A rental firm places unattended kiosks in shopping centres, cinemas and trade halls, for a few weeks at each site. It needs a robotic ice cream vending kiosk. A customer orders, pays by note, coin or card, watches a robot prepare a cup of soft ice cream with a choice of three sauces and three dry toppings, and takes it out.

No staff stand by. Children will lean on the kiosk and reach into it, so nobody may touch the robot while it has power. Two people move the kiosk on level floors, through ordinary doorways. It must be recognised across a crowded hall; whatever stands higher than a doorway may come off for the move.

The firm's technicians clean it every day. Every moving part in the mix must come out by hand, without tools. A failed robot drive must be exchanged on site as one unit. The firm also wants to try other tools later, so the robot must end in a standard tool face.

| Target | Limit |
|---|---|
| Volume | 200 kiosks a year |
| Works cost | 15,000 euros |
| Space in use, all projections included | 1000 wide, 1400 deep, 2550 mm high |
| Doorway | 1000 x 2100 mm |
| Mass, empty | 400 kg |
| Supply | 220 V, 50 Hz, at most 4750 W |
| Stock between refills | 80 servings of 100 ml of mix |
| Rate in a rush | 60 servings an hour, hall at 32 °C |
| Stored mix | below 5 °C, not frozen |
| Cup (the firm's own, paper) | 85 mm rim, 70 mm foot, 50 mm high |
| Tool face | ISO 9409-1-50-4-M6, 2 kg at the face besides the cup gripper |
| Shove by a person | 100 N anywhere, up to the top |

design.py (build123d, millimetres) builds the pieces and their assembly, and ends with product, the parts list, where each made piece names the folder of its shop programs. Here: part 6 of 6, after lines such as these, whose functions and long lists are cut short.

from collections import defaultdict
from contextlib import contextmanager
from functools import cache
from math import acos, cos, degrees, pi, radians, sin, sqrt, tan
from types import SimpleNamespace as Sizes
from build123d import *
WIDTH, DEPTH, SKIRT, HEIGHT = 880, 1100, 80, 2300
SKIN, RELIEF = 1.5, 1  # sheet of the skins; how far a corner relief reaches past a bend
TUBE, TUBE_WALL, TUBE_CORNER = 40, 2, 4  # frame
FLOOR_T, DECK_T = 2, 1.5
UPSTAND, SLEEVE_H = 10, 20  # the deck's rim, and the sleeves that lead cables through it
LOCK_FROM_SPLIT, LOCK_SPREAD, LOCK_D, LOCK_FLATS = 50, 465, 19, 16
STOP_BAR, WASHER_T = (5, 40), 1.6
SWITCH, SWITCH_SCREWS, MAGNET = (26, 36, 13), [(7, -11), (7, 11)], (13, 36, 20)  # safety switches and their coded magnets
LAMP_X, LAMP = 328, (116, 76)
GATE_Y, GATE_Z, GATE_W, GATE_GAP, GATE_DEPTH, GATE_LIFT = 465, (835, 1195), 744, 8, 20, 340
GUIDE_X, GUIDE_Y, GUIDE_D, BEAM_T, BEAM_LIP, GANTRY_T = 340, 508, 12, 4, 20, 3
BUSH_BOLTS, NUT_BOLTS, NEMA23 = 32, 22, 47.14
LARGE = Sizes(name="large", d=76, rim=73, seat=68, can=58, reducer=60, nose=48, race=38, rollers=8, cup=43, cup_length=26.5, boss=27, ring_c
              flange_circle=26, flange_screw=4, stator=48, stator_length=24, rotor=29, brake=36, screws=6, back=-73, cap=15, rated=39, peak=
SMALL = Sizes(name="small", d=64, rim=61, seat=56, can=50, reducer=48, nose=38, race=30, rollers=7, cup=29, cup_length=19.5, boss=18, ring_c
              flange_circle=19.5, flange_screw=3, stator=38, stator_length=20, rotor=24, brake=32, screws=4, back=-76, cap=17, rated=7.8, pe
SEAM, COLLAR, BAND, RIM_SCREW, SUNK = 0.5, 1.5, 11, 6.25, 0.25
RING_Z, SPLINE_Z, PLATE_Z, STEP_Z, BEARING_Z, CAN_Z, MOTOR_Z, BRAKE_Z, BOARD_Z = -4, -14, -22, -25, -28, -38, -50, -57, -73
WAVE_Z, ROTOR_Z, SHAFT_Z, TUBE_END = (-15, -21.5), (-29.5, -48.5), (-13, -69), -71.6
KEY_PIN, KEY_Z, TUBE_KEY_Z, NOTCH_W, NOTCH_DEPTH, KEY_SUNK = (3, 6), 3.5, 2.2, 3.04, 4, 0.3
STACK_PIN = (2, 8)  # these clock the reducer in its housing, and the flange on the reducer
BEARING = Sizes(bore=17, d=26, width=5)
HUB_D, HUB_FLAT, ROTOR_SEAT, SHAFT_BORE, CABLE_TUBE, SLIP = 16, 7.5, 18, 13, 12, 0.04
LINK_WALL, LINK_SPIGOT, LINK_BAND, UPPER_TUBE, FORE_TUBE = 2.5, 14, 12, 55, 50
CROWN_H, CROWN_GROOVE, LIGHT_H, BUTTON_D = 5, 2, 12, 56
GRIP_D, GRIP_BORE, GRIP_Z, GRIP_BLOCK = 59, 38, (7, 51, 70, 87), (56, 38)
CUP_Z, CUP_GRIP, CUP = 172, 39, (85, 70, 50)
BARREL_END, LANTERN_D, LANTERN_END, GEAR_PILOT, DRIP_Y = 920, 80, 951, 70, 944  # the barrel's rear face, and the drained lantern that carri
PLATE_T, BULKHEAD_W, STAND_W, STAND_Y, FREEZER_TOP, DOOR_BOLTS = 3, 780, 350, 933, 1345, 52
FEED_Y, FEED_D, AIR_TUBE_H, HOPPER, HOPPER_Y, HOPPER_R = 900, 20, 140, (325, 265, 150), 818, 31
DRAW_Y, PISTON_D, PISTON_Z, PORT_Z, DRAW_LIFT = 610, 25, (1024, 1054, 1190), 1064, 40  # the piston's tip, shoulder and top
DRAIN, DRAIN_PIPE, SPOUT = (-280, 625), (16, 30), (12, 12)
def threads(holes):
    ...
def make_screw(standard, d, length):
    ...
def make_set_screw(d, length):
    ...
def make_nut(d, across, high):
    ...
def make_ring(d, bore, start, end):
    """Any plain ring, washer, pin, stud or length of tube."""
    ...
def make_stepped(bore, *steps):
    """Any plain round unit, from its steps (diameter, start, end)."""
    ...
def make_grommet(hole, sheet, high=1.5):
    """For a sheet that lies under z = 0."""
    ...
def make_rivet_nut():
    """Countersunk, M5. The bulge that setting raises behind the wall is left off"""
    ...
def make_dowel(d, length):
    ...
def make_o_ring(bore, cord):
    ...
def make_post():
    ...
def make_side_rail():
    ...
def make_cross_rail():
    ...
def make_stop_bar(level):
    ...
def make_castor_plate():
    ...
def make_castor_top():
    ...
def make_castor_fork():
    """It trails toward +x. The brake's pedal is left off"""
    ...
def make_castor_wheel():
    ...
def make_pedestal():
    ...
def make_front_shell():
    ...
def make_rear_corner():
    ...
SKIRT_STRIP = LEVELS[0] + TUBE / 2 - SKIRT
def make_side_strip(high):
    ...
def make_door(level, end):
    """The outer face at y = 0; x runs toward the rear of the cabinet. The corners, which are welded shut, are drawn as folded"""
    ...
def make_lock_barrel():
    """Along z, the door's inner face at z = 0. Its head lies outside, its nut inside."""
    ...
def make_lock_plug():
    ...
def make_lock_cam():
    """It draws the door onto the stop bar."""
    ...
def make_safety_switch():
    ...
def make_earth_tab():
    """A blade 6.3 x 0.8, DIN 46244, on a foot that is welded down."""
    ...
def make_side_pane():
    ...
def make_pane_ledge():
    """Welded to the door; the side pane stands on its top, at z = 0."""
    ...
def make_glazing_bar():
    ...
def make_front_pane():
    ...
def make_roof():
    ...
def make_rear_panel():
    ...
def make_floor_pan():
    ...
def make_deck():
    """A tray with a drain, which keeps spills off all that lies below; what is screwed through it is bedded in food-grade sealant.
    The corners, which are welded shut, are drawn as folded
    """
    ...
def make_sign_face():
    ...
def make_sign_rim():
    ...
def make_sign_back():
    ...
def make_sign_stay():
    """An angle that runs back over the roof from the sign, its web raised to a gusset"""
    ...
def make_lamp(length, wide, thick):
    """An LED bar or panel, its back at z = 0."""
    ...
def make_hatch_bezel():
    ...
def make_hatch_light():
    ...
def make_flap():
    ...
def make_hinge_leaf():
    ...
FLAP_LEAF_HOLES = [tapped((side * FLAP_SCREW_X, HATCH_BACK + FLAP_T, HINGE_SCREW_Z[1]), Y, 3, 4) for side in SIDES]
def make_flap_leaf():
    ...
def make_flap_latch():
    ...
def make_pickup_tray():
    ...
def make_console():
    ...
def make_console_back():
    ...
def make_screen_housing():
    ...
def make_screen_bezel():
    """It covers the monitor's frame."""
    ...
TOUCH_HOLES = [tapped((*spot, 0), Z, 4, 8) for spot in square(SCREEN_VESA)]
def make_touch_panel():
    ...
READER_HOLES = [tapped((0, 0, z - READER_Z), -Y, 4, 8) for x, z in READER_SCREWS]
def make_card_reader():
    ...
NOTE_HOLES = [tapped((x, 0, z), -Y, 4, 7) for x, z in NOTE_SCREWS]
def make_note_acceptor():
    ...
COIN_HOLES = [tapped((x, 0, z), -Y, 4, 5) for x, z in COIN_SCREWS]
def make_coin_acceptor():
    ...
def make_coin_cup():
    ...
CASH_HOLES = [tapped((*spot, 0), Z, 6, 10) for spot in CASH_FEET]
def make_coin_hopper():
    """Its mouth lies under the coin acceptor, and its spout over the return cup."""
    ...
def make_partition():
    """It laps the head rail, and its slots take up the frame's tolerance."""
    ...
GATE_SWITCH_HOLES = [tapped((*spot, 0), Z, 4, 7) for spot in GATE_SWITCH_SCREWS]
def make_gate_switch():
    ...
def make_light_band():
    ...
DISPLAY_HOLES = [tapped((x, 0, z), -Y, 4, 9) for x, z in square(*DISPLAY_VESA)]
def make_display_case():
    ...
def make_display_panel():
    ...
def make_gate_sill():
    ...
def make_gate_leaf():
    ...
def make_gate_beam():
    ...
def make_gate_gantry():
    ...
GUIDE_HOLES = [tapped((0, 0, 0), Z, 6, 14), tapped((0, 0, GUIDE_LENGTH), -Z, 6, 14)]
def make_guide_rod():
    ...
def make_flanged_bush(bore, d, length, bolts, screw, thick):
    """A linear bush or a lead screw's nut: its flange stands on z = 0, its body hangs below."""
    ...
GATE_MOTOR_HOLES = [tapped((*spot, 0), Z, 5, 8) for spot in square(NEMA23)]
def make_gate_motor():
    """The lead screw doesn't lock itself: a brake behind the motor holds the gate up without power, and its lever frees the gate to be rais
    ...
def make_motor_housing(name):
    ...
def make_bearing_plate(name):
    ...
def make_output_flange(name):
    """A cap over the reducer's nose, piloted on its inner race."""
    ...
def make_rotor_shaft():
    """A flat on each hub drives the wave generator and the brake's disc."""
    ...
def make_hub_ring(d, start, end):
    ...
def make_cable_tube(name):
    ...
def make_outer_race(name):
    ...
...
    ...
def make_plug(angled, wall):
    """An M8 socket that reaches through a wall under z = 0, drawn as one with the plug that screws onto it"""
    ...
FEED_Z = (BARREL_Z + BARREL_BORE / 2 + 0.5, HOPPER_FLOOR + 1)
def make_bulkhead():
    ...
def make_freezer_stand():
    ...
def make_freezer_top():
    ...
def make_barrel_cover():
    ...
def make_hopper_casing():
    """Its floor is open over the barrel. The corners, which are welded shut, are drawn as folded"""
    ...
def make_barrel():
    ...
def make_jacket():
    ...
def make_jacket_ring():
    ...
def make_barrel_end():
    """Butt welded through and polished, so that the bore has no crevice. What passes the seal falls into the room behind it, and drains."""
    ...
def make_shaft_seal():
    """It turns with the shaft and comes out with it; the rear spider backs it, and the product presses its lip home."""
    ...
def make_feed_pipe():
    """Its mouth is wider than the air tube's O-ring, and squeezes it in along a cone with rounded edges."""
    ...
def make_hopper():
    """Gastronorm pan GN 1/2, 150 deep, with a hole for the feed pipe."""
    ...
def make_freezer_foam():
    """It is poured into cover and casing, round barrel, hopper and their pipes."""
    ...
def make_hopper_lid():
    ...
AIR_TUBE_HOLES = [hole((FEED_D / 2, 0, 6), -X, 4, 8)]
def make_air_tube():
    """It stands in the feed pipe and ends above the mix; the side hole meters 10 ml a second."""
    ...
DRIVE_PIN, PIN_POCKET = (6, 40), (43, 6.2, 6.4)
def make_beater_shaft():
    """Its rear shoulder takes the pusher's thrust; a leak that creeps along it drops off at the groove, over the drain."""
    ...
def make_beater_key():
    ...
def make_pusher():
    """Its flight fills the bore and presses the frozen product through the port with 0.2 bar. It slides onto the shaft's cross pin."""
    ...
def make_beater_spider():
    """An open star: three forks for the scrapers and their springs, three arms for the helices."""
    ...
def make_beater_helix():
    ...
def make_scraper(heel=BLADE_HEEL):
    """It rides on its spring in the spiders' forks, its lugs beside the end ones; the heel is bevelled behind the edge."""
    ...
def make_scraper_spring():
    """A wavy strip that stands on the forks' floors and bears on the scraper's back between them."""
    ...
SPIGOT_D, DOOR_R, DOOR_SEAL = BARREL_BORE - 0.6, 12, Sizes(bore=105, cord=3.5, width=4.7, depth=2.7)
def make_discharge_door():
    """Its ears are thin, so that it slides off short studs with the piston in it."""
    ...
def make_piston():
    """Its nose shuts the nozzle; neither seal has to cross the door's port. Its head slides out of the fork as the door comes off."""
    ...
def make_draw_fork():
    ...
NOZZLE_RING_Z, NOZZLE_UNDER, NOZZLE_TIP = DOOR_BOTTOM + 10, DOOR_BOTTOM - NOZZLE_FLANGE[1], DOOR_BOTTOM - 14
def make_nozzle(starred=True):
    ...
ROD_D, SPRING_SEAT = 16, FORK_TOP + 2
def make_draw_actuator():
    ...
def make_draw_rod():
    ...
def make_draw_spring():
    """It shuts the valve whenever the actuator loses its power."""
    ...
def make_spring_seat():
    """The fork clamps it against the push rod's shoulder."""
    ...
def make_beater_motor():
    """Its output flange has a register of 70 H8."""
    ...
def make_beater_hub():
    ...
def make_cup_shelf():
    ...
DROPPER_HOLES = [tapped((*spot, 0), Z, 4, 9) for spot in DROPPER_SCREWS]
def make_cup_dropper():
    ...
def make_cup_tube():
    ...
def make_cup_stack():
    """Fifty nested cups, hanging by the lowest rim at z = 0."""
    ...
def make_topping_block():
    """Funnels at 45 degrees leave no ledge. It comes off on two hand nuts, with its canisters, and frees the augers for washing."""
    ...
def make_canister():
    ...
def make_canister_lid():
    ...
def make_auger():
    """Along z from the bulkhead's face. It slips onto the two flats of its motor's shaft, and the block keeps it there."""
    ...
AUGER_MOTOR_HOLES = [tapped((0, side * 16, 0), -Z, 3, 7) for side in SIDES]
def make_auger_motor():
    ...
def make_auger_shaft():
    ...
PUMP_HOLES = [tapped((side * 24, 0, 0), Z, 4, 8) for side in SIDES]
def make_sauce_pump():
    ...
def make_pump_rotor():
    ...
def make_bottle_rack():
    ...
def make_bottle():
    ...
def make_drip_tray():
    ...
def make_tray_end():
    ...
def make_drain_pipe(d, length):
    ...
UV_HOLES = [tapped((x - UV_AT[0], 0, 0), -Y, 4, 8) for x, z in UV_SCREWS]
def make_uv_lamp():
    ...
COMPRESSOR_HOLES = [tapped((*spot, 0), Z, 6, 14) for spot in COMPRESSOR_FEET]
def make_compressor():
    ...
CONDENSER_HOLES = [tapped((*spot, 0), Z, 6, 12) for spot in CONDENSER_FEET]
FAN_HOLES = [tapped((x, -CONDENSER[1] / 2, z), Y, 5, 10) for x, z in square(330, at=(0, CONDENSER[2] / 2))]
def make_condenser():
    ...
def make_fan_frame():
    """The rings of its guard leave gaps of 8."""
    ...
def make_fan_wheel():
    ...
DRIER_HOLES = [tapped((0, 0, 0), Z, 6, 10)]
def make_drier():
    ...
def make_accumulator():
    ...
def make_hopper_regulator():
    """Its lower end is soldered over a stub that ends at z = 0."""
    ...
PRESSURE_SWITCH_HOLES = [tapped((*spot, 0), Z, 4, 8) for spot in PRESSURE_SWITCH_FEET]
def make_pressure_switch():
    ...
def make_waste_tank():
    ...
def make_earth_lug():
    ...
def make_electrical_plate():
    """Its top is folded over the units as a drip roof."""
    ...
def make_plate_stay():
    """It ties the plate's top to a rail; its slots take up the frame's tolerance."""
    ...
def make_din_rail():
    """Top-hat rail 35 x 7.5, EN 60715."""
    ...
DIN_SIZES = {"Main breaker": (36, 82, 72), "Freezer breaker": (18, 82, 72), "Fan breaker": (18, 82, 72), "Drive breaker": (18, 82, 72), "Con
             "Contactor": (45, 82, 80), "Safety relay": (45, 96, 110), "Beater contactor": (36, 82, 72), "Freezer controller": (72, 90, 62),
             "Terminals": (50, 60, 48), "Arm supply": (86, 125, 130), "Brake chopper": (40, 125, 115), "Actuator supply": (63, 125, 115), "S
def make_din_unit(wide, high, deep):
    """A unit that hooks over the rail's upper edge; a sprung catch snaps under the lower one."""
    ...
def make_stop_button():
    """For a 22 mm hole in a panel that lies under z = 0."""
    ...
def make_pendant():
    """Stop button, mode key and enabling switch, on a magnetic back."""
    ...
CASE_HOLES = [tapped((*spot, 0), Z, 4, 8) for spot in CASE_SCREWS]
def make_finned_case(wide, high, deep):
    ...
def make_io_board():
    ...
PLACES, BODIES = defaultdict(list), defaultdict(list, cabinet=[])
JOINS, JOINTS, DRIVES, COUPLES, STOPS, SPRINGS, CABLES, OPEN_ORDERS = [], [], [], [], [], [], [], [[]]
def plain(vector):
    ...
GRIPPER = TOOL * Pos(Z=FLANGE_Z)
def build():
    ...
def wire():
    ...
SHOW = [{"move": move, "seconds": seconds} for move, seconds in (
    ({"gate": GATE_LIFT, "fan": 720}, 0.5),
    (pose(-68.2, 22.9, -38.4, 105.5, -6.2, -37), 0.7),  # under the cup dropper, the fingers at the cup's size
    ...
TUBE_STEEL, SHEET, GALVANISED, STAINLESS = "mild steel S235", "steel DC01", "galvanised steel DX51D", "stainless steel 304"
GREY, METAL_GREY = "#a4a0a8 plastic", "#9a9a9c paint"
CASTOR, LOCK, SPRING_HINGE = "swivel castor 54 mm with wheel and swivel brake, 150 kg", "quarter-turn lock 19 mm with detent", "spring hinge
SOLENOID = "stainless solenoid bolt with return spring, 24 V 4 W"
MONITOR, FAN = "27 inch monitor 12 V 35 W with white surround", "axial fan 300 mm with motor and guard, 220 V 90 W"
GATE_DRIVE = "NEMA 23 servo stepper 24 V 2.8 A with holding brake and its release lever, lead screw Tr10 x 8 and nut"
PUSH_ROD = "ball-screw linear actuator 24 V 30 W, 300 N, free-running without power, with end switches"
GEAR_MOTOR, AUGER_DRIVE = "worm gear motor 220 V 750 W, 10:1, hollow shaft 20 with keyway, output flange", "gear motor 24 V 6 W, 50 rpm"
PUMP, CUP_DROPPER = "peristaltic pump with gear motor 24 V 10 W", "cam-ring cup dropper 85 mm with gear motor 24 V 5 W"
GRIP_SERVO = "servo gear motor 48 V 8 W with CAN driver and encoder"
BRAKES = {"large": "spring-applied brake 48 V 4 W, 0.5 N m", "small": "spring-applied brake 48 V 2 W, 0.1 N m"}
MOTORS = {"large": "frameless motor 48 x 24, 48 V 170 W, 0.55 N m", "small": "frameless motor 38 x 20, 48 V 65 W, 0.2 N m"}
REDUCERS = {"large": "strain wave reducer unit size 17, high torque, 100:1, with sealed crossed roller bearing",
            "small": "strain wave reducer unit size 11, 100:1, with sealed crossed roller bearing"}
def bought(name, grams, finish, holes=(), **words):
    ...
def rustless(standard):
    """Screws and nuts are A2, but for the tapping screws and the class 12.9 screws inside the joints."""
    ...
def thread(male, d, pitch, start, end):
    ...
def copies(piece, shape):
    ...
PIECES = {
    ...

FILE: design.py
    "Hinge leaf": bought(SPRING_HINGE, 35, "stainless steel"),
    "Flap leaf": bought(SPRING_HINGE, 35, "stainless steel", FLAP_LEAF_HOLES),
    "Flap latch": bought(SOLENOID, 32, "stainless steel"),
    "Latch bolt": bought(SOLENOID, 6, "stainless steel"),
    "Cup sensor": bought("photoelectric sensor M12, 24 V 0.5 W", 25, "steel", threads=[thread(True, 12, 1, 0, 10)]),
    "Level probe": bought("mix level and temperature probe M12, 24 V 0.3 W", 45, "stainless steel", threads=[thread(True, 12, 1, 0, -12)]),
    "Sensor nut": bought("thin nut M12 x 1, stainless", 4, "stainless steel", threads=[thread(False, 12, 1, 0, 4)]),
    "Touch panel": bought("10.1 inch touch monitor 12 V 8 W, VESA 75", 650, "#38383a plastic", TOUCH_HOLES),
    "Card reader": bought("MDB card reader 12 V 5 W", 280, METAL_GREY, READER_HOLES),
    "Note acceptor": bought("MDB note acceptor with stacker 12 V 12 W", 1200, METAL_GREY, NOTE_HOLES),
    "Coin acceptor": bought("coin acceptor 12 V 3 W", 330, METAL_GREY, COIN_HOLES),
    "Coin cup": bought("coin return cup", 70, "white plastic"),
    "Coin hopper": bought("coin hopper 12 V 12 W", 2400, "black plastic", CASH_HOLES),
    "Display case": bought(MONITOR, 2600, "white plastic", DISPLAY_HOLES),
    "Display panel": bought(MONITOR, 2200, "#2a2438 plastic"),
    "Band lamp": bought("LED panel 24 V 3 W", 50, "#7feef0 plastic"),
    "Hatch lamp": bought("LED bar 24 V 2 W", 16, "white plastic"),
    "Stage lamp": bought("LED bar 24 V 12 W", 130, "white plastic"),
    "Sign lamp": bought("LED bar 24 V 8 W", 70, "white plastic"),
    "Guide rod": bought("linear shaft 12 h6, ends tapped M6", 700, "chrome", GUIDE_HOLES),
    "Linear bush": bought("flanged linear bush LMH12UU", 65, "steel"),
    "Gate motor": bought(GATE_DRIVE, 1150, "black paint", GATE_MOTOR_HOLES),
    "Gate screw": bought(GATE_DRIVE, 230, "stainless steel"),
    "Gate nut": bought(GATE_DRIVE, 25, "brass"),
    "Gate switch": bought("inductive end switch 24 V 0.3 W, 5 mm", 30, "yellow plastic", GATE_SWITCH_HOLES),
    "Large stator": bought(MOTORS["large"], 110, "copper"),
    "Small stator": bought(MOTORS["small"], 55, "copper"),
    "Large rotor": bought(MOTORS["large"], 45, "steel"),
    "Small rotor": bought(MOTORS["small"], 22, "steel"),
    "Large wave generator": bought(REDUCERS["large"], 48, "steel"),
    "Small wave generator": bought(REDUCERS["small"], 18, "steel"),
    "Large flexspline": bought(REDUCERS["large"], 28, "steel"),
    "Small flexspline": bought(REDUCERS["small"], 11, "steel"),
    "Large circular spline": bought(REDUCERS["large"], 82, "steel"),
    "Small circular spline": bought(REDUCERS["small"], 68, "steel"),
    "Large outer race": bought(REDUCERS["large"], 155, "steel"),
    "Small outer race": bought(REDUCERS["small"], 105, "steel"),
    "Large inner race": bought(REDUCERS["large"], 64, "steel", inner_race_holes(LARGE)),
    "Small inner race": bought(REDUCERS["small"], 33, "steel", inner_race_holes(SMALL)),
    "Large face seal": bought("felt ring 1.2 thick, squeezed to 1, large", 0.3, "grey felt", material="felt"),
    "Small face seal": bought("felt ring 1.2 thick, squeezed to 1, small", 0.3, "grey felt", material="felt"),
    "Bearing outer ring": {"bought": "BEARING 6803"},
    "Bearing inner ring": {"bought": "BEARING 6803"},
    "Wave washer": bought("wave spring washer 22 x 25.6", 0.4, "steel"),
    "Brake": bought(BRAKES["large"], 50, "blackened steel"),
    "Brake disc": bought(BRAKES["large"], 10, "steel"),
    "Wrist brake": bought(BRAKES["small"], 40, "blackened steel"),
    "Wrist brake disc": bought(BRAKES["small"], 10, "steel"),
    "Tube bush": bought("polymer plain bush 12 x 13 x 5", 0.2, "grey plastic"),
    "Rotor encoder ring": bought("multipole magnet ring 37 x 31 on a steel cup, 16 poles", 20, "blackened steel"),
    "Output encoder ring": bought("nonius code disc 30 x 12 on a steel carrier, 32 and 31 pole pairs", 7, "blackened steel"),
    "Board spacer": bought("hex spacer M2.5 x 14, male-female", 2, "brass", threads=[*threads(SPACER_HOLES), thread(True, 2.5, 0.45, 0, -6)]),
    "Status lamp": bought("LED ring 5 V 0.5 W", 6, "white plastic"),
    "Teach button": bought("capacitive touch button 56 mm", 14, METAL_GREY),
    "Tool plug": bought("M8 socket with angled plug, 4 poles", 12, "black plastic"),
    "Blanking plug": bought("blanking plug 8 mm for a spare socket", 1, GREY),
    "Gripper plug": bought("M8 socket with straight plug, 4 poles", 12, "black plastic"),
    "Sign plug": bought("M8 socket for thin sheet with straight plug, 4 poles", 12, "black plastic"),
    "Gripper LED": bought("panel LED 2 mm with leads, 5 V 0.05 W", 0.05, "green plastic"),
    "Gripper motor": bought(GRIP_SERVO, 110, "steel", GRIP_MOTOR_HOLES),
    "Gripper motor shaft": bought(GRIP_SERVO, 8, "steel"),
    "Hopper": bought("gastronorm pan GN 1/2 x 150, 9.5 l, with outlet", 1500, "stainless steel", material=STAINLESS),
    "Hopper lid": bought("gastronorm lid GN 1/2", 600, "stainless steel", material=STAINLESS),
    "Freezer foam": bought("two-part polyurethane resin, poured and foamed round barrel and hopper", 450, "#e8dca0 foam", material="foam"),
    "Shaft seal": bought("V-ring VS-25, food grade", 3, "black rubber", material="rubber FKM"),
    "Beater key": bought("parallel key DIN 6885 A 6 x 6 x 50, A4", 14, "stainless steel", material="stainless steel 316"),
    "Drain nipple": bought("hose nipple M8, 5 mm", 6, "stainless steel", material=STAINLESS, threads=[thread(True, 8, 1.25, 0, -8)]),
    "Spacer sleeve": bought("spacer sleeve 8.4 x 16 x 15, A2", 17, "stainless steel", material=STAINLESS),
    "Door seal": {"bought": "ORING 105x3.5", "material": "silicone"},
    "Wide seal": {"bought": "ORING 20.8x2.5", "material": "silicone"},
    "Narrow seal": {"bought": "ORING 12.5x2", "material": "silicone"},
    "Thumb screw M5x16": bought("knurled thumb screw DIN 653 M5 x 16, A2", 12, "stainless steel", material=STAINLESS, threads=[thread(True, 5, 0.8, 0, -16)]),
    "Hand nut M8": rustless("DIN466 M8"),
    "Draw actuator": bought(PUSH_ROD, 650, "aluminium"),
    "Draw rod": bought(PUSH_ROD, 130, "stainless steel", threads=[thread(True, 6, 1, SPRING_SEAT, SPRING_SEAT - 12)]),
    "Beater motor": bought(GEAR_MOTOR, 14000, "#3c64a0 paint"),
    "Beater hub": bought(GEAR_MOTOR, 560, "steel"),
    "Auger motor": bought(AUGER_DRIVE, 200, "steel", AUGER_MOTOR_HOLES),
    "Auger shaft": bought(AUGER_DRIVE, 4, "stainless steel"),
    "Sauce pump": bought(PUMP, 260, "white plastic", PUMP_HOLES),
    "Pump rotor": bought(PUMP, 20, "blue plastic"),
    "Sauce nozzle": bought("bulkhead hose nozzle M8, 4 mm", 3, "white plastic", threads=[thread(True, 8, 1.25, 0, -11)]),
    "Sauce bottle": bought("bottle 800 ml with cap, HDPE", 60, "white plastic", material="HDPE"),
    "Cup dropper": bought(CUP_DROPPER, 380, "white plastic", DROPPER_HOLES),
    "Cup ring": bought(CUP_DROPPER, 40, "blue plastic"),
    "Cup stack": bought("fifty paper cups 85 x 70 x 50", 250, "white plastic", prop=True),
    "UV lamp": bought("shielded UV-C LED lamp 24 V 6 W", 220, "aluminium", UV_HOLES),
    "Compressor": bought("hermetic compressor R404A, 220 V 1100 W, 1250 W of cooling at -25 C, with thermal cut-out", 21500, "black paint", COMPRESSOR_HOLES),
    "Condenser": bought("finned condenser 520 x 400", 7000, "aluminium", CONDENSER_HOLES + FAN_HOLES),
    "Fan frame": bought(FAN, 2400, "black paint"),
    "Fan wheel": bought(FAN, 900, "black paint"),

    "Drier": bought("receiver-drier with fusible plug and two solenoid valves, 220 V 16 W", 1900, "black paint", DRIER_HOLES),
    "Accumulator": bought("suction accumulator 1 l, lagged", 1300, "black paint", DRIER_HOLES),
    "Hopper regulator": bought("evaporating pressure regulator with check valve, set to -2 C", 400, "brass", material="brass CW617N"),
    "Pressure switch": bought("high and low pressure switch, 28 and 0.5 bar, 220 V", 450, "grey plastic", PRESSURE_SWITCH_HOLES),
    "Waste tank": bought("canister 6 l, HDPE", 300, "white plastic", material="HDPE"),
    "DIN rail": bought("top-hat rail 35 x 7.5", 130, "zinc steel"),
    "Main breaker": bought("breaker 32 A with 30 mA leakage protection, 220 V", 220, "white plastic"),
    "Freezer breaker": bought("breaker D16, 220 V", 110, "white plastic"),
    "Fan breaker": bought("breaker C2, 220 V", 110, "white plastic"),
    "Drive breaker": bought("breaker C10, 220 V", 110, "white plastic"),
    "Control breaker": bought("breaker C6, 220 V", 110, "white plastic"),
    "Contactor": bought("safety contactor 20 A at 60 V DC, two poles in series a rail, mirror contact, coil 12 V", 350, "grey plastic"),
    "Beater contactor": bought("safety contactor 220 V 12 A, mirror contact, coil 12 V", 220, "grey plastic"),
    "Safety relay": bought("programmable safety relay 12 V 3 W, two-channel inputs, two monitored outputs", 260, "yellow plastic"),
    "Stop button": bought("emergency stop switch 22 mm, two break contacts", 60, "red plastic", threads=[thread(True, 22, 1, 0, -12)]),
    "Stop button nut": bought("ring nut M22 x 1", 3, "black plastic", threads=[thread(False, 22, 1, 0, 5)]),
    "Service pendant": bought("service pendant 12 V with holding magnet, emergency stop, mode key and three-position enabling switch", 380, "yellow plastic"),
    "Freezer controller": bought("freezer controller 220 V with 25 A relays and load sensing", 350, "grey plastic"),
    "Terminals": bought("terminal blocks 32 A", 120, "grey plastic"),
    "Arm supply": bought("power supply 220 V to 48 V 480 W, 720 W for 3 s", 1500, "aluminium"),
    "Brake chopper": bought("shunt regulator 48 V, clamps at 54 V, 500 W peak, with 10 A slow fuse", 450, "aluminium"),
    "Actuator supply": bought("power supply 220 V to 24 V 240 W", 1000, "aluminium"),
    "Screen supply": bought("power supply 220 V to 12 V 180 W", 1000, "aluminium"),
    "Arm controller": bought("robot controller 12 V 20 W, CAN and Ethernet, with terminals for the 48 V bus", 1300, "black paint", CASE_HOLES),
    "Ordering computer": bought("fanless computer 12 V 25 W with 4G and MDB", 1200, "aluminium", CASE_HOLES),
    "Mains gland": bought("cable gland M20 with cord grip", 14, "black plastic", threads=[thread(True, 20, 1.5, 0, -10)]),
    "Gland nut": bought("gland nut M20", 4, "black plastic", threads=[thread(False, 20, 1.5, 0, 6)]),
    "Grommet 14": bought("rubber grommet for a 14 mm hole", 0.5, "black rubber", material="rubber"),
    "Grommet 28": bought("rubber grommet for a 28 mm hole", 1.5, "black rubber", material="rubber"),
    "Grommet 30": bought("rubber grommet for a 30 mm hole", 1.5, "black rubber", material="rubber"),
    "Grommet 34": bought("rubber grommet for a 34 mm hole", 1.5, "black rubber", material="rubber"),
    "Sleeve 14": bought("rubber sleeve grommet for a 14 mm hole, 20 high", 3, "black rubber", material="rubber"),
    "Sleeve 48": bought("rubber sleeve grommet for a 48 mm hole, 20 high", 14, "black rubber", material="rubber"),
    "Lock washer M4": bought("toothed lock washer DIN 6797 A4.3", 0.1, "steel"),
    "Earth lug": bought("ring terminal M4 for 4 mm2", 1, "copper"),
    "Earth tab": bought("weld-on blade terminal 6.3 x 0.8, DIN 46244", 0.7, "steel", material=SHEET),
    "Weld stud M4x12": bought("weld stud M4 x 12, ISO 13918", 1.3, "steel", material=TUBE_STEEL, threads=[thread(True, 4, 0.7, 1.3, 12)]),
    "Nut M3": rustless("ISO4032 M3"),
    "Nut M4": rustless("ISO4032 M4"),
    "Nut M5": rustless("ISO4032 M5"),
    "Nut M6": rustless("ISO4032 M6"),
    "Nut M8": rustless("ISO4032 M8"),
    "Nylon washer M6": {"bought": "NYLON M6"},
    "Clinch nut M4": {"bought": "CLINCH M4", "material": "stainless steel 420"},  # the hardened kind, for stainless sheet
    "Clinch nut M5": {"bought": "CLINCH M5"},
    "Standoff M3x10": {"bought": "STANDOFF M3x10"},
    "Bolt M8x110": rustless("ISO4017 M8x110"),
    "Bolt M8x40": rustless("ISO4017 M8x40"),
    "Bolt M8x50": rustless("ISO4017 M8x50"),
    "Button screw M3x10": rustless("ISO7380 M3x10"),
    "Button screw M3x8": rustless("ISO7380 M3x8"),
    "Button screw M4x10": rustless("ISO7380 M4x10"),
    "Button screw M4x12": rustless("ISO7380 M4x12"),
    "Button screw M4x6": rustless("ISO7380 M4x6"),
    "Button screw M4x8": rustless("ISO7380 M4x8"),
    "Button screw M5x10": rustless("ISO7380 M5x10"),
    "Button screw M5x12": rustless("ISO7380 M5x12"),
    "Button screw M5x8": rustless("ISO7380 M5x8"),
    "Button screw M6x10": rustless("ISO7380 M6x10"),
    "Button screw M6x12": rustless("ISO7380 M6x12"),
    "Cap screw M2.5x30": {"bought": "ISO4762 M2.5x30"},
    "Cap screw M3x12": {"bought": "ISO4762 M3x12"},
    "Cap screw M3x22": rustless("ISO4762 M3x22"),
    "Cap screw M3x30": {"bought": "ISO4762 M3x30"},
    "Cap screw M4x12": {"bought": "ISO4762 M4x12"},
    "Cap screw M4x14": rustless("ISO4762 M4x14"),
    "Cap screw M8x12": rustless("ISO4762 M8x12"),
    "Cap screw M8x20": rustless("ISO4762 M8x20"),
    "Countersunk screw M3x10": rustless("ISO10642 M3x10"),
    "Countersunk screw M3x6": rustless("ISO10642 M3x6"),
    "Countersunk screw M3x8": rustless("ISO10642 M3x8"),
    "Dowel 2x8": {"bought": "ISO2338 2x8"},
    "Dowel 3x10": {"bought": "ISO2338 3x10"},
    "Dowel 3x6": {"bought": "ISO2338 3x6"},
    "Dowel 6x12": {"bought": "ISO2338 6x12"},
    "Dowel 6x20": {"bought": "ISO2338 6x20"},
    "Dowel 6x40": rustless("ISO2338 6x40"),
    "Pan screw M2.5x4": rustless("ISO7045 M2.5x4"),
    "Pan screw M2.5x5": rustless("ISO7045 M2.5x5"),
    "Set screw M3x3": rustless("ISO4026 M3x3"),
    "Set screw M3x4": rustless("ISO4026 M3x4"),
    "Set screw M4x12": rustless("ISO4026 M4x12"),
    "Stud M3x10": {"bought": "STUD M3x10"},
    "Stud M4x12": {"bought": "STUD M4x12"},
    "Stud M4x35": {"bought": "STUD M4x35"},
    "Tapping screw 2.9x9.5": {"bought": "TAPPING 2.9x9.5"},
    "Tapping screw 4.2x13": {"bought": "TAPPING 4.2x13"},
    "Tapping screw 4.2x19": {"bought": "TAPPING 4.2x19"},
}

if __name__ == "__main__":
    build()
    wire()
    assembly = Compound(children=[
        *copies("Post", make_post()),  # Post
        *copies("Side rail", make_side_rail()),  # Side rail
        *copies("Cross rail", make_cross_rail()),  # Cross rail
        *copies("Lower stop bar", make_stop_bar("lower")),  # Lower stop bar
        *copies("Upper stop bar", make_stop_bar("upper")),  # Upper stop bar
        *copies("Pedestal", make_pedestal()),  # Pedestal
        *copies("Castor plate", make_castor_plate()),  # Castor plate
        *copies("Front shell", make_front_shell()),  # Front shell
        *copies("Rear corner", make_rear_corner()),  # Rear corner
        *copies("Skirt strip", make_side_strip(SKIRT_STRIP)),  # Skirt strip
        *copies("Side strip", make_side_strip(TUBE)),  # Side strip
        *copies("Upper front door", make_door("upper", 0)),  # Upper front door
        *copies("Upper rear door", make_door("upper", 1)),  # Upper rear door
        *copies("Lower front door", make_door("lower", 0)),  # Lower front door
        *copies("Lower rear door", make_door("lower", 1)),  # Lower rear door
        *copies("Pane ledge", make_pane_ledge()),  # Pane ledge
        *copies("Glazing bar", make_glazing_bar()),  # Glazing bar
        *copies("Roof", make_roof()),  # Roof
        *copies("Rear panel", make_rear_panel()),  # Rear panel
        *copies("Floor pan", make_floor_pan()),  # Floor pan
        *copies("Deck", make_deck()),  # Deck
        *copies("Sign face", make_sign_face()),  # Sign face
        *copies("Sign rim", make_sign_rim()),  # Sign rim
        *copies("Sign back", make_sign_back()),  # Sign back
        *copies("Sign stay", make_sign_stay()),  # Sign stay
        *copies("Hatch bezel", make_hatch_bezel()),  # Hatch bezel
        *copies("Hatch light", make_hatch_light()),  # Hatch light
        *copies("Flap", make_flap()),  # Flap
        *copies("Pickup tray", make_pickup_tray()),  # Pickup tray
        *copies("Console", make_console()),  # Console
        *copies("Console back", make_console_back()),  # Console back
        *copies("Screen housing", make_screen_housing()),  # Screen housing
        *copies("Screen bezel", make_screen_bezel()),  # Screen bezel
        *copies("Partition", make_partition()),  # Partition
        *copies("Light band", make_light_band()),  # Light band
        *copies("Gate sill", make_gate_sill()),  # Gate sill
        *copies("Gate leaf", make_gate_leaf()),  # Gate leaf
        *copies("Gate beam", make_gate_beam()),  # Gate beam
        *copies("Gate gantry", make_gate_gantry()),  # Gate gantry
        *copies("Electrical plate", make_electrical_plate()),  # Electrical plate
        *copies("Plate stay", make_plate_stay()),  # Plate stay
        *copies("IO board", make_io_board()),  # IO board
        *copies("Arm base", make_arm_base()),  # Arm base
        *copies("Column", make_column()),  # Column
        *copies("Arm housing", make_arm_housing()),  # Arm housing
        *copies("Elbow", make_elbow()),  # Elbow
        *copies("Forearm housing", make_forearm_housing()),  # Forearm housing
        *copies("Wrist housing", make_wrist_housing()),  # Wrist housing
        *copies("Upper arm tube", make_link_tube(UPPER_TUBE, UPPER_LENGTH)),  # Upper arm tube
        *copies("Forearm tube", make_link_tube(FORE_TUBE, FORE_LENGTH)),  # Forearm tube
        *copies("Column crown", make_column_crown()),  # Column crown
        *copies("Column light", make_column_light()),  # Column light
        *copies("Upper arm band", make_link_band(UPPER_TUBE)),  # Upper arm band
        *copies("Forearm band", make_link_band(FORE_TUBE)),  # Forearm band
        *copies("Large motor housing", make_motor_housing("large")),  # Large motor housing
        *copies("Small motor housing", make_motor_housing("small")),  # Small motor housing
        *copies("Large bearing plate", make_bearing_plate("large")),  # Large bearing plate
        *copies("Small bearing plate", make_bearing_plate("small")),  # Small bearing plate
        *copies("Large output flange", make_output_flange("large")),  # Large output flange
        *copies("Small output flange", make_output_flange("small")),  # Small output flange
        *copies("Large cap", make_cap("large")),  # Large cap
        *copies("Small cap", make_cap("small")),  # Small cap
        *copies("Large band", make_joint_band("large")),  # Large band
        *copies("Small band", make_joint_band("small")),  # Small band
        *copies("Tool band", make_joint_band("small")),  # Tool band
        *copies("Rotor shaft", make_rotor_shaft()),  # Rotor shaft
        *copies("Cable tube", make_cable_tube("large")),  # Cable tube
        *copies("Wrist cable tube", make_cable_tube("small")),  # Wrist cable tube
        *copies("Joint board", make_joint_board()),  # Joint board
        *copies("Tool head", make_tool_head()),  # Tool head
        *copies("Gripper coupling", make_gripper_coupling()),  # Gripper coupling
        *copies("Gripper body", make_gripper_body()),  # Gripper body
        *copies("Gripper head", make_gripper_head()),  # Gripper head
        *copies("Gripper cover", make_gripper_cover()),  # Gripper cover
        *copies("Gripper plate", make_gripper_plate()),  # Gripper plate
        *copies("Pinion", make_pinion()),  # Pinion
        *copies("Rack", make_rack()),  # Rack
        *copies("Jaw", make_jaw()),  # Jaw
        *copies("Finger", make_finger()),  # Finger
        *copies("Bulkhead", make_bulkhead()),  # Bulkhead
        *copies("Freezer stand", make_freezer_stand()),  # Freezer stand
        *copies("Freezer top", make_freezer_top()),  # Freezer top
        *copies("Barrel cover", make_barrel_cover()),  # Barrel cover
        *copies("Hopper casing", make_hopper_casing()),  # Hopper casing
        *copies("Barrel", make_barrel()),  # Barrel
        *copies("Jacket", make_jacket()),  # Jacket
        *copies("Jacket ring", make_jacket_ring()),  # Jacket ring
        *copies("Barrel end", make_barrel_end()),  # Barrel end
        *copies("Feed pipe", make_feed_pipe()),  # Feed pipe
        *copies("Air tube", make_air_tube()),  # Air tube
        *copies("Beater shaft", make_beater_shaft()),  # Beater shaft
        *copies("Beater spider", make_beater_spider()),  # Beater spider
        *copies("Beater helix", make_beater_helix()),  # Beater helix
        *copies("Pusher", make_pusher()),  # Pusher
        *copies("Scraper", make_scraper()),  # Scraper
        *copies("Scraper spring", make_scraper_spring()),  # Scraper spring
        *copies("Discharge door", make_discharge_door()),  # Discharge door
        *copies("Piston", make_piston()),  # Piston
        *copies("Draw fork", make_draw_fork()),  # Draw fork
        *copies("Draw spring", make_draw_spring()),  # Draw spring
        *copies("Spring seat", make_spring_seat()),  # Spring seat
        *copies("Nozzle", make_nozzle()),  # Nozzle
        *copies("Cup shelf", make_cup_shelf()),  # Cup shelf
        *copies("Cup tube", make_cup_tube()),  # Cup tube
        *copies("Topping block", make_topping_block()),  # Topping block
        *copies("Canister", make_canister()),  # Canister
        *copies("Canister lid", make_canister_lid()),  # Canister lid
        *copies("Auger", make_auger()),  # Auger
        *copies("Bottle rack", make_bottle_rack()),  # Bottle rack
        *copies("Drip tray", make_drip_tray()),  # Drip tray
        *copies("Tray end", make_tray_end()),  # Tray end
        *copies("Tray spout", make_drain_pipe(*SPOUT)),  # Tray spout
        *copies("Drain pipe", make_drain_pipe(*DRAIN_PIPE)),  # Drain pipe
        *copies("Front pane", make_front_pane()),  # Front pane
        *copies("Side pane", make_side_pane()),  # Side pane
        *copies("Castor top", make_castor_top()),  # Castor top
        *copies("Castor fork", make_castor_fork()),  # Castor fork
        *copies("Castor wheel", make_castor_wheel()),  # Castor wheel
        *copies("Pivot screw", make_stepped(0, (5, -7, 0), (6, 0, 4), (10, 4, 8))),  # Pivot screw
        *copies("Rivet nut M5", make_rivet_nut()),  # Rivet nut M5
        *copies("Lock barrel", make_lock_barrel()),  # Lock barrel
        *copies("Lock plug", make_lock_plug()),  # Lock plug
        *copies("Lock cam", make_lock_cam()),  # Lock cam
        *copies("Lock ring", make_nut(LOCK_D, 22, 4)),  # Lock ring
        *copies("Safety switch", make_safety_switch()),  # Safety switch
        *copies("Switch magnet", make_lamp(*MAGNET)),  # Switch magnet
        *copies("Hinge leaf", make_hinge_leaf()),  # Hinge leaf
        *copies("Flap leaf", make_flap_leaf()),  # Flap leaf
        *copies("Flap latch", make_flap_latch()),  # Flap latch
        *copies("Latch bolt", make_stepped(0, (7.9, 1, 4), (6, 4, 24))),  # Latch bolt
        *copies("Cup sensor", make_stepped(0, (15, -30, 0), (12, 0, 10))),  # Cup sensor
        *copies("Level probe", make_stepped(0, (5, -135, -12), (12, -12, 0), (18, 0, 16))),  # Level probe
        *copies("Sensor nut", make_nut(12, 17, 4)),  # Sensor nut
        *copies("Touch panel", make_touch_panel()),  # Touch panel
        *copies("Card reader", make_card_reader()),  # Card reader
        *copies("Note acceptor", make_note_acceptor()),  # Note acceptor
        *copies("Coin acceptor", make_coin_acceptor()),  # Coin acceptor
        *copies("Coin cup", make_coin_cup()),  # Coin cup
        *copies("Coin hopper", make_coin_hopper()),  # Coin hopper
        *copies("Display case", make_display_case()),  # Display case
        *copies("Display panel", make_display_panel()),  # Display panel
        *copies("Band lamp", make_lamp(*LAMP, 6)),  # Band lamp
        *copies("Hatch lamp", make_lamp(116, 20, 6)),  # Hatch lamp
        *copies("Stage lamp", make_lamp(900, 16, 8)),  # Stage lamp
        *copies("Sign lamp", make_lamp(480, 20, 6)),  # Sign lamp
        *copies("Guide rod", make_guide_rod()),  # Guide rod
        *copies("Linear bush", make_flanged_bush(GUIDE_D + 0.04, 21, 30, BUSH_BOLTS, 4, 6)),  # Linear bush
        *copies("Gate motor", make_gate_motor()),  # Gate motor
        *copies("Gate screw", make_ring(10, 0, -GATE_LIFT - 48, 39.9)),  # Gate screw
        *copies("Gate nut", make_flanged_bush(10.1, 14, 20, NUT_BOLTS, 3, 4)),  # Gate nut
        *copies("Gate switch", make_gate_switch()),  # Gate switch
        *copies("Large stator", make_ring(LARGE.stator, LARGE.rotor + 1, MOTOR_Z, MOTOR_Z + LARGE.stator_length)),  # Large stator
        *copies("Small stator", make_ring(SMALL.stator, SMALL.rotor + 1, MOTOR_Z, MOTOR_Z + SMALL.stator_length)),  # Small stator
        *copies("Large rotor", make_ring(LARGE.rotor, ROTOR_SEAT, ROTOR_Z[1], ROTOR_Z[0])),  # Large rotor
        *copies("Small rotor", make_ring(SMALL.rotor, ROTOR_SEAT, ROTOR_Z[1], ROTOR_Z[0])),  # Small rotor
        *copies("Large wave generator", make_hub_ring(LARGE.cup - 1.1, WAVE_Z[1], WAVE_Z[0])),  # Large wave generator
        *copies("Small wave generator", make_hub_ring(SMALL.cup - 1.1, WAVE_Z[1], WAVE_Z[0])),  # Small wave generator
        *copies("Large flexspline", make_flexspline("large")),  # Large flexspline
        *copies("Small flexspline", make_flexspline("small")),  # Small flexspline
        *copies("Large circular spline", make_circular_spline("large")),  # Large circular spline
        *copies("Small circular spline", make_circular_spline("small")),  # Small circular spline
        *copies("Large outer race", make_outer_race("large")),  # Large outer race
        *copies("Small outer race", make_outer_race("small")),  # Small outer race
        *copies("Large inner race", make_inner_race("large")),  # Large inner race
        *copies("Small inner race", make_inner_race("small")),  # Small inner race
        *copies("Large face seal", make_ring(LARGE.rim - 2, LARGE.rim - 6, -SEAM, SEAM)),  # Large face seal
        *copies("Small face seal", make_ring(SMALL.rim - 2, SMALL.rim - 6, -SEAM, SEAM)),  # Small face seal
        *copies("Bearing outer ring", make_ring(BEARING.d, 20.3, 0, BEARING.width)),  # Bearing outer ring
        *copies("Bearing inner ring", make_ring(19.9, BEARING.bore, 0, BEARING.width)),  # Bearing inner ring
        *copies("Wave washer", make_ring(25.6, 22, 0, 0.6)),  # Wave washer
        *copies("Brake", make_brake("large")),  # Brake
        *copies("Brake disc", make_hub_ring(24.2, BRAKE_Z - 8.5, BRAKE_Z - 1)),  # Brake disc
        *copies("Wrist brake", make_brake("small")),  # Wrist brake
        *copies("Wrist brake disc", make_hub_ring(24.2, BRAKE_Z - 8.5, BRAKE_Z - 1)),  # Wrist brake disc
        *copies("Tube bush", make_ring(SHAFT_BORE, CABLE_TUBE + 0.1, SHAFT_Z[1], SHAFT_Z[1] + 5)),  # Tube bush
        *copies("Rotor encoder ring", make_rotor_encoder_ring()),  # Rotor encoder ring
        *copies("Output encoder ring", make_ring(OUTPUT_RING, CABLE_TUBE + 0.05, TUBE_END, TUBE_END + 2)),  # Output encoder ring
        *copies("Board spacer", make_board_spacer()),  # Board spacer
        *copies("Status lamp", make_ring(48, 30, 0, 3)),  # Status lamp
        *copies("Teach button", make_ring(BUTTON_D, 0, 0, 3)),  # Teach button
        *copies("Tool plug", make_plug(True, TOOL_WALL)),  # Tool plug
        *copies("Blanking plug", make_stepped(0, (8, -6, 0), (10, 0, 1.5))),  # Blanking plug
        *copies("Gripper plug", make_plug(False, (GRIP_D - GRIP_BORE) / 2)),  # Gripper plug
        *copies("Sign plug", make_plug(False, SKIN)),  # Sign plug
        *copies("Gripper LED", make_stepped(0, (LED_D, -4, 0), (3, 0, 1))),  # Gripper LED
        *copies("Gripper motor", make_gripper_motor()),  # Gripper motor
        *copies("Gripper motor shaft", make_gripper_shaft()),  # Gripper motor shaft
        *copies("Hopper", make_hopper()),  # Hopper
        *copies("Hopper lid", make_hopper_lid()),  # Hopper lid
        *copies("Freezer foam", make_freezer_foam()),  # Freezer foam
        *copies("Shaft seal", make_shaft_seal()),  # Shaft seal
        *copies("Beater key", make_beater_key()),  # Beater key
        *copies("Drain nipple", make_stepped(5, (8, -8, 0), (12, 0, 4), (7, 4, 18))),  # Drain nipple
        *copies("Spacer sleeve", make_ring(16, 8.4, 0, LANTERN_END - STAND_Y - PLATE_T)),  # Spacer sleeve
        *copies("Door seal", make_o_ring(DOOR_SEAL.bore, DOOR_SEAL.cord)),  # Door seal
        *copies("Wide seal", make_o_ring(20.8, 2.5)),  # Wide seal
        *copies("Narrow seal", make_o_ring(12.5, 2)),  # Narrow seal
        *copies("Thumb screw M5x16", make_stepped(0, (5, -16, 0), (20, 0, 4))),  # Thumb screw M5x16
        *copies("Hand nut M8", make_stepped(8, (16, 0, 10.4), (32, 10.4, 18.4))),  # Hand nut M8
        *copies("Draw actuator", make_draw_actuator()),  # Draw actuator
        *copies("Draw rod", make_draw_rod()),  # Draw rod
        *copies("Beater motor", make_beater_motor()),  # Beater motor
        *copies("Beater hub", make_beater_hub()),  # Beater hub
        *copies("Auger motor", make_auger_motor()),  # Auger motor
        *copies("Auger shaft", make_auger_shaft()),  # Auger shaft
        *copies("Sauce pump", make_sauce_pump()),  # Sauce pump
        *copies("Pump rotor", make_pump_rotor()),  # Pump rotor
        *copies("Sauce nozzle", make_stepped(4, (6, -22, -11), (8, -11, 0), (12, 0, 4), (6, 4, 18))),  # Sauce nozzle
        *copies("Sauce bottle", make_bottle()),  # Sauce bottle
        *copies("Cup dropper", make_cup_dropper()),  # Cup dropper
        *copies("Cup ring", make_ring(102, CUP[0] + 1, 10.1, 22.1)),  # Cup ring
        *copies("Cup stack", make_cup_stack()),  # Cup stack
        *copies("UV lamp", make_uv_lamp()),  # UV lamp
        *copies("Compressor", make_compressor()),  # Compressor
        *copies("Condenser", make_condenser()),  # Condenser
        *copies("Fan frame", make_fan_frame()),  # Fan frame
        *copies("Fan wheel", make_fan_wheel()),  # Fan wheel
        *copies("Drier", make_drier()),  # Drier
        *copies("Accumulator", make_accumulator()),  # Accumulator
        *copies("Hopper regulator", make_hopper_regulator()),  # Hopper regulator
        *copies("Pressure switch", make_pressure_switch()),  # Pressure switch
        *copies("Waste tank", make_waste_tank()),  # Waste tank
        *copies("DIN rail", make_din_rail()),  # DIN rail
        *copies("Main breaker", make_din_unit(*DIN_SIZES["Main breaker"])),  # Main breaker
        *copies("Freezer breaker", make_din_unit(*DIN_SIZES["Freezer breaker"])),  # Freezer breaker
        *copies("Fan breaker", make_din_unit(*DIN_SIZES["Fan breaker"])),  # Fan breaker
        *copies("Drive breaker", make_din_unit(*DIN_SIZES["Drive breaker"])),  # Drive breaker
        *copies("Control breaker", make_din_unit(*DIN_SIZES["Control breaker"])),  # Control breaker
        *copies("Contactor", make_din_unit(*DIN_SIZES["Contactor"])),  # Contactor
        *copies("Beater contactor", make_din_unit(*DIN_SIZES["Beater contactor"])),  # Beater contactor
        *copies("Safety relay", make_din_unit(*DIN_SIZES["Safety relay"])),  # Safety relay
        *copies("Stop button", make_stop_button()),  # Stop button
        *copies("Stop button nut", make_ring(29, 22, 0, 5)),  # Stop button nut
        *copies("Service pendant", make_pendant()),  # Service pendant
        *copies("Freezer controller", make_din_unit(*DIN_SIZES["Freezer controller"])),  # Freezer controller
        *copies("Terminals", make_din_unit(*DIN_SIZES["Terminals"])),  # Terminals
        *copies("Arm supply", make_din_unit(*DIN_SIZES["Arm supply"])),  # Arm supply
        *copies("Brake chopper", make_din_unit(*DIN_SIZES["Brake chopper"])),  # Brake chopper
        *copies("Actuator supply", make_din_unit(*DIN_SIZES["Actuator supply"])),  # Actuator supply
        *copies("Screen supply", make_din_unit(*DIN_SIZES["Screen supply"])),  # Screen supply
        *copies("Arm controller", make_finned_case(170, 150, 60)),  # Arm controller
        *copies("Ordering computer", make_finned_case(180, 130, 50)),  # Ordering computer
        *copies("Mains gland", make_stepped(12, (20, -10, 0), (26, 0, 22))),  # Mains gland
        *copies("Gland nut", make_nut(20, 26, 6)),  # Gland nut
        *copies("Grommet 14", make_grommet(14, SKIN)),  # Grommet 14
        *copies("Grommet 28", make_grommet(28, PLATE_T)),  # Grommet 28
        *copies("Grommet 30", make_grommet(30, SKIN)),  # Grommet 30
        *copies("Grommet 34", make_grommet(34, FLOOR_T)),  # Grommet 34
        *copies("Sleeve 14", make_grommet(14, DECK_T, SLEEVE_H)),  # Sleeve 14
        *copies("Sleeve 48", make_grommet(48, DECK_T, SLEEVE_H)),  # Sleeve 48
        *copies("Lock washer M4", make_ring(8, 4.3, 0, 0.5)),  # Lock washer M4
        *copies("Earth lug", make_earth_lug()),  # Earth lug
        *copies("Earth tab", make_earth_tab()),  # Earth tab
        *copies("Weld stud M4x12", make_ring(4, 0, 0, 12)),  # Weld stud M4x12
        *copies("Nut M3", make_nut(3, 5.5, 2.4)),  # Nut M3
        *copies("Nut M4", make_nut(4, 7, 3.2)),  # Nut M4
        *copies("Nut M5", make_nut(5, 8, 4.7)),  # Nut M5
        *copies("Nut M6", make_nut(6, 10, 5.2)),  # Nut M6
        *copies("Nut M8", make_nut(8, 13, 6.8)),  # Nut M8
        *copies("Nylon washer M6", make_ring(12, 6.4, 0, WASHER_T)),  # Nylon washer M6
        *copies("Clinch nut M4", make_stepped(4, (5.4, -0.9, 0), (7.9, 0, 2))),  # Clinch nut M4
        *copies("Clinch nut M5", make_stepped(5, (6.4, -0.9, 0), (8.7, 0, 2))),  # Clinch nut M5
        *copies("Standoff M3x10", make_ring(4.2, 3, 0, 10)),  # Standoff M3x10
        *copies("Bolt M8x110", make_screw("ISO4017", 8, 110)),  # Bolt M8x110
        *copies("Bolt M8x40", make_screw("ISO4017", 8, 40)),  # Bolt M8x40
        *copies("Bolt M8x50", make_screw("ISO4017", 8, 50)),  # Bolt M8x50
        *copies("Button screw M3x10", make_screw("ISO7380", 3, 10)),  # Button screw M3x10
        *copies("Button screw M3x8", make_screw("ISO7380", 3, 8)),  # Button screw M3x8
        *copies("Button screw M4x10", make_screw("ISO7380", 4, 10)),  # Button screw M4x10
        *copies("Button screw M4x12", make_screw("ISO7380", 4, 12)),  # Button screw M4x12
        *copies("Button screw M4x6", make_screw("ISO7380", 4, 6)),  # Button screw M4x6
        *copies("Button screw M4x8", make_screw("ISO7380", 4, 8)),  # Button screw M4x8
        *copies("Button screw M5x10", make_screw("ISO7380", 5, 10)),  # Button screw M5x10
        *copies("Button screw M5x12", make_screw("ISO7380", 5, 12)),  # Button screw M5x12
        *copies("Button screw M5x8", make_screw("ISO7380", 5, 8)),  # Button screw M5x8
        *copies("Button screw M6x10", make_screw("ISO7380", 6, 10)),  # Button screw M6x10
        *copies("Button screw M6x12", make_screw("ISO7380", 6, 12)),  # Button screw M6x12
        *copies("Cap screw M2.5x30", make_screw("ISO4762", 2.5, 30)),  # Cap screw M2.5x30
        *copies("Cap screw M3x12", make_screw("ISO4762", 3, 12)),  # Cap screw M3x12
        *copies("Cap screw M3x22", make_screw("ISO4762", 3, 22)),  # Cap screw M3x22
        *copies("Cap screw M3x30", make_screw("ISO4762", 3, 30)),  # Cap screw M3x30
        *copies("Cap screw M4x12", make_screw("ISO4762", 4, 12)),  # Cap screw M4x12
        *copies("Cap screw M4x14", make_screw("ISO4762", 4, 14)),  # Cap screw M4x14
        *copies("Cap screw M8x12", make_screw("ISO4762", 8, 12)),  # Cap screw M8x12
        *copies("Cap screw M8x20", make_screw("ISO4762", 8, 20)),  # Cap screw M8x20
        *copies("Countersunk screw M3x10", make_screw("ISO10642", 3, 10)),  # Countersunk screw M3x10
        *copies("Countersunk screw M3x6", make_screw("ISO10642", 3, 6)),  # Countersunk screw M3x6
        *copies("Countersunk screw M3x8", make_screw("ISO10642", 3, 8)),  # Countersunk screw M3x8
        *copies("Dowel 2x8", make_dowel(*STACK_PIN)),  # Dowel 2x8
        *copies("Dowel 3x10", make_dowel(3, 10)),  # Dowel 3x10
        *copies("Dowel 3x6", make_dowel(*KEY_PIN)),  # Dowel 3x6
        *copies("Dowel 6x12", make_dowel(6, 12)),  # Dowel 6x12
        *copies("Dowel 6x20", make_dowel(6, 20)),  # Dowel 6x20
        *copies("Dowel 6x40", make_dowel(*DRIVE_PIN)),  # Dowel 6x40
        *copies("Pan screw M2.5x4", make_screw("ISO7045", 2.5, 4)),  # Pan screw M2.5x4
        *copies("Pan screw M2.5x5", make_screw("ISO7045", 2.5, 5)),  # Pan screw M2.5x5
        *copies("Set screw M3x3", make_set_screw(3, 3)),  # Set screw M3x3
        *copies("Set screw M3x4", make_set_screw(3, 4)),  # Set screw M3x4
        *copies("Set screw M4x12", make_set_screw(4, 12)),  # Set screw M4x12
        *copies("Stud M3x10", make_ring(3, 0, 0, 10)),  # Stud M3x10
        *copies("Stud M4x12", make_ring(4, 0, 0, 12)),  # Stud M4x12
        *copies("Stud M4x35", make_ring(4, 0, 0, 35)),  # Stud M4x35
        *copies("Tapping screw 2.9x9.5", make_screw("TAPPING", 2.9, 9.5)),  # Tapping screw 2.9x9.5
        *copies("Tapping screw 4.2x13", make_screw("TAPPING", 4.2, 13)),  # Tapping screw 4.2x13
        *copies("Tapping screw 4.2x19", make_screw("TAPPING", 4.2, 19)),  # Tapping screw 4.2x19
    ])
    product = {
        "name": "Robotic soft-serve vending kiosk",
        "yearly": 200,
        "pieces": {name: words if "bought" in words else {"folder": name.lower().replace(" ", "_"), **words} for name, words in PIECES.items()},
        "bodies": BODIES,
        "joins": JOINS,
        "joints": JOINTS,
        "stops": STOPS,
        "springs": SPRINGS,
        "couples": COUPLES,
        "drives": DRIVES,

        "tools": [{"on": "Tool head-1", "at": plain(GRIPPER.position), "payload_kg": 2}],
        # 220 V, 15 A at most: mains cord, terminals, 32 A breaker with leakage protection, four branch breakers, all under the plate's drip roof.
        #   Earth: from the terminals to a stud each on electrical plate and frame; a strap from the frame to each door and to the rear panel.
        #   D16: freezer controller, whose relays switch the compressor (6 A) and, through the beater contactor, the beater motor (4 A). It reads
        #     the mix probe; the pressure switch lies in the coil of its compressor relay.
        #   C2: the same controller's relays for the fan (0.4 A) and the two refrigerant valves, with their thin leads.
        #   C10: the 48 V and 24 V supplies.   C6: the 12 V supply.
        # Safety: the relay reads, on two channels each, the two stop buttons, the pendant, the four door switches and the flap's switch. It drives
        #   both contactors, checks their mirror contacts, and as its second channel takes the enable from arm and freezer controllers.
        #   A stop button or a door drops both contactors. The flap drops the one of the 48 V and of the 24 V drives: arm and gate stand on their
        #   brakes, and the draw valve's spring shuts it, while a hand is inside.
        #   With the pendant's key turned, holding its enabling switch closes that contactor with a door open, for teaching or freeing the arm at
        #   250 mm/s and jogging the gate; the beater stays off.
        # 48 V 10 A (15 A for 3 s): contactor, brake chopper with its fuse, arm controller's terminals, then one cable of power and CAN from joint board
        #   to joint board, and on by the tool plugs to the gripper's servo. The cable has two cores of 0.5 mm2 PTFE wire a pole as far as J3 and one
        #   beyond, and each pole two contacts of 6.5 A in every plug. The controller holds the bus to 10 A, and to 4.5 A beyond J3.
        #   Each joint board drives its motor (7 A peak in J1 to J3, 3 A in the wrist) and its brake (0.1 A) by a plugged lead each, and carries both
        #   encoder sensors. The board of J1 also has the leads of status lamp and teach button; the gripper servo's driver has those of its LED.
        # 24 V 10 A: I/O board, with a fuse for each group and a plug and cable for each load. Always on: sign, stage, band and hatch lamps (2 A, fuse
        #   3 A); flap latch (0.2 A), cup sensor and the gate's two end switches (fuse 0.5 A). Through the contactor: gate servo (2.8 A, step and
        #   direction, fuse 3 A); draw actuator (1.3 A, H-bridge, fuse 2 A); three augers (0.25 A), three pumps (0.4 A), two cup droppers (0.2 A) and
        #   UV lamp (0.25 A; together fuse 3 A).
        # 12 V 15 A: safety relay; arm controller; the I/O board's logic; ordering computer, whose cables carry power and data to display, touch panel,
        #   card reader, note and coin acceptors and coin hopper. It commands the arm controller by Ethernet, and the I/O board and through it the
        #   freezer controller by RS-485, with a TVS array at each of the board's two bus plugs.
        "cables": CABLES,  # the sauce and drain hoses and the copper refrigerant lines are listed among them
        "order": OPEN_ORDERS[0],
        "show": SHOW,
        "spec": {"size": [903, 1241, HEIGHT], "grams": 350000, "volts": 220, "watts": 4750,
                 # The mix runs in by its own weight through the air tube's side hole; the pusher presses the frozen product on through the star.
                 "flows": [{"of": "milk mix", "bar": 0.03, "in": [FEED_D / 2 - 2, FEED_Y, FEED_Z[1] + AIR_TUBE_HOLES[0].at.Z], "out": [0, DRAW_Y, NOZZLE_TIP + 2],
                            "open": {"draw": DRAW_LIFT}, "shut": {"draw": 0}, "bore": 3.5}],
                 "loads": [{"in": "Barrel-1", "bar": 0.2}]},
    }
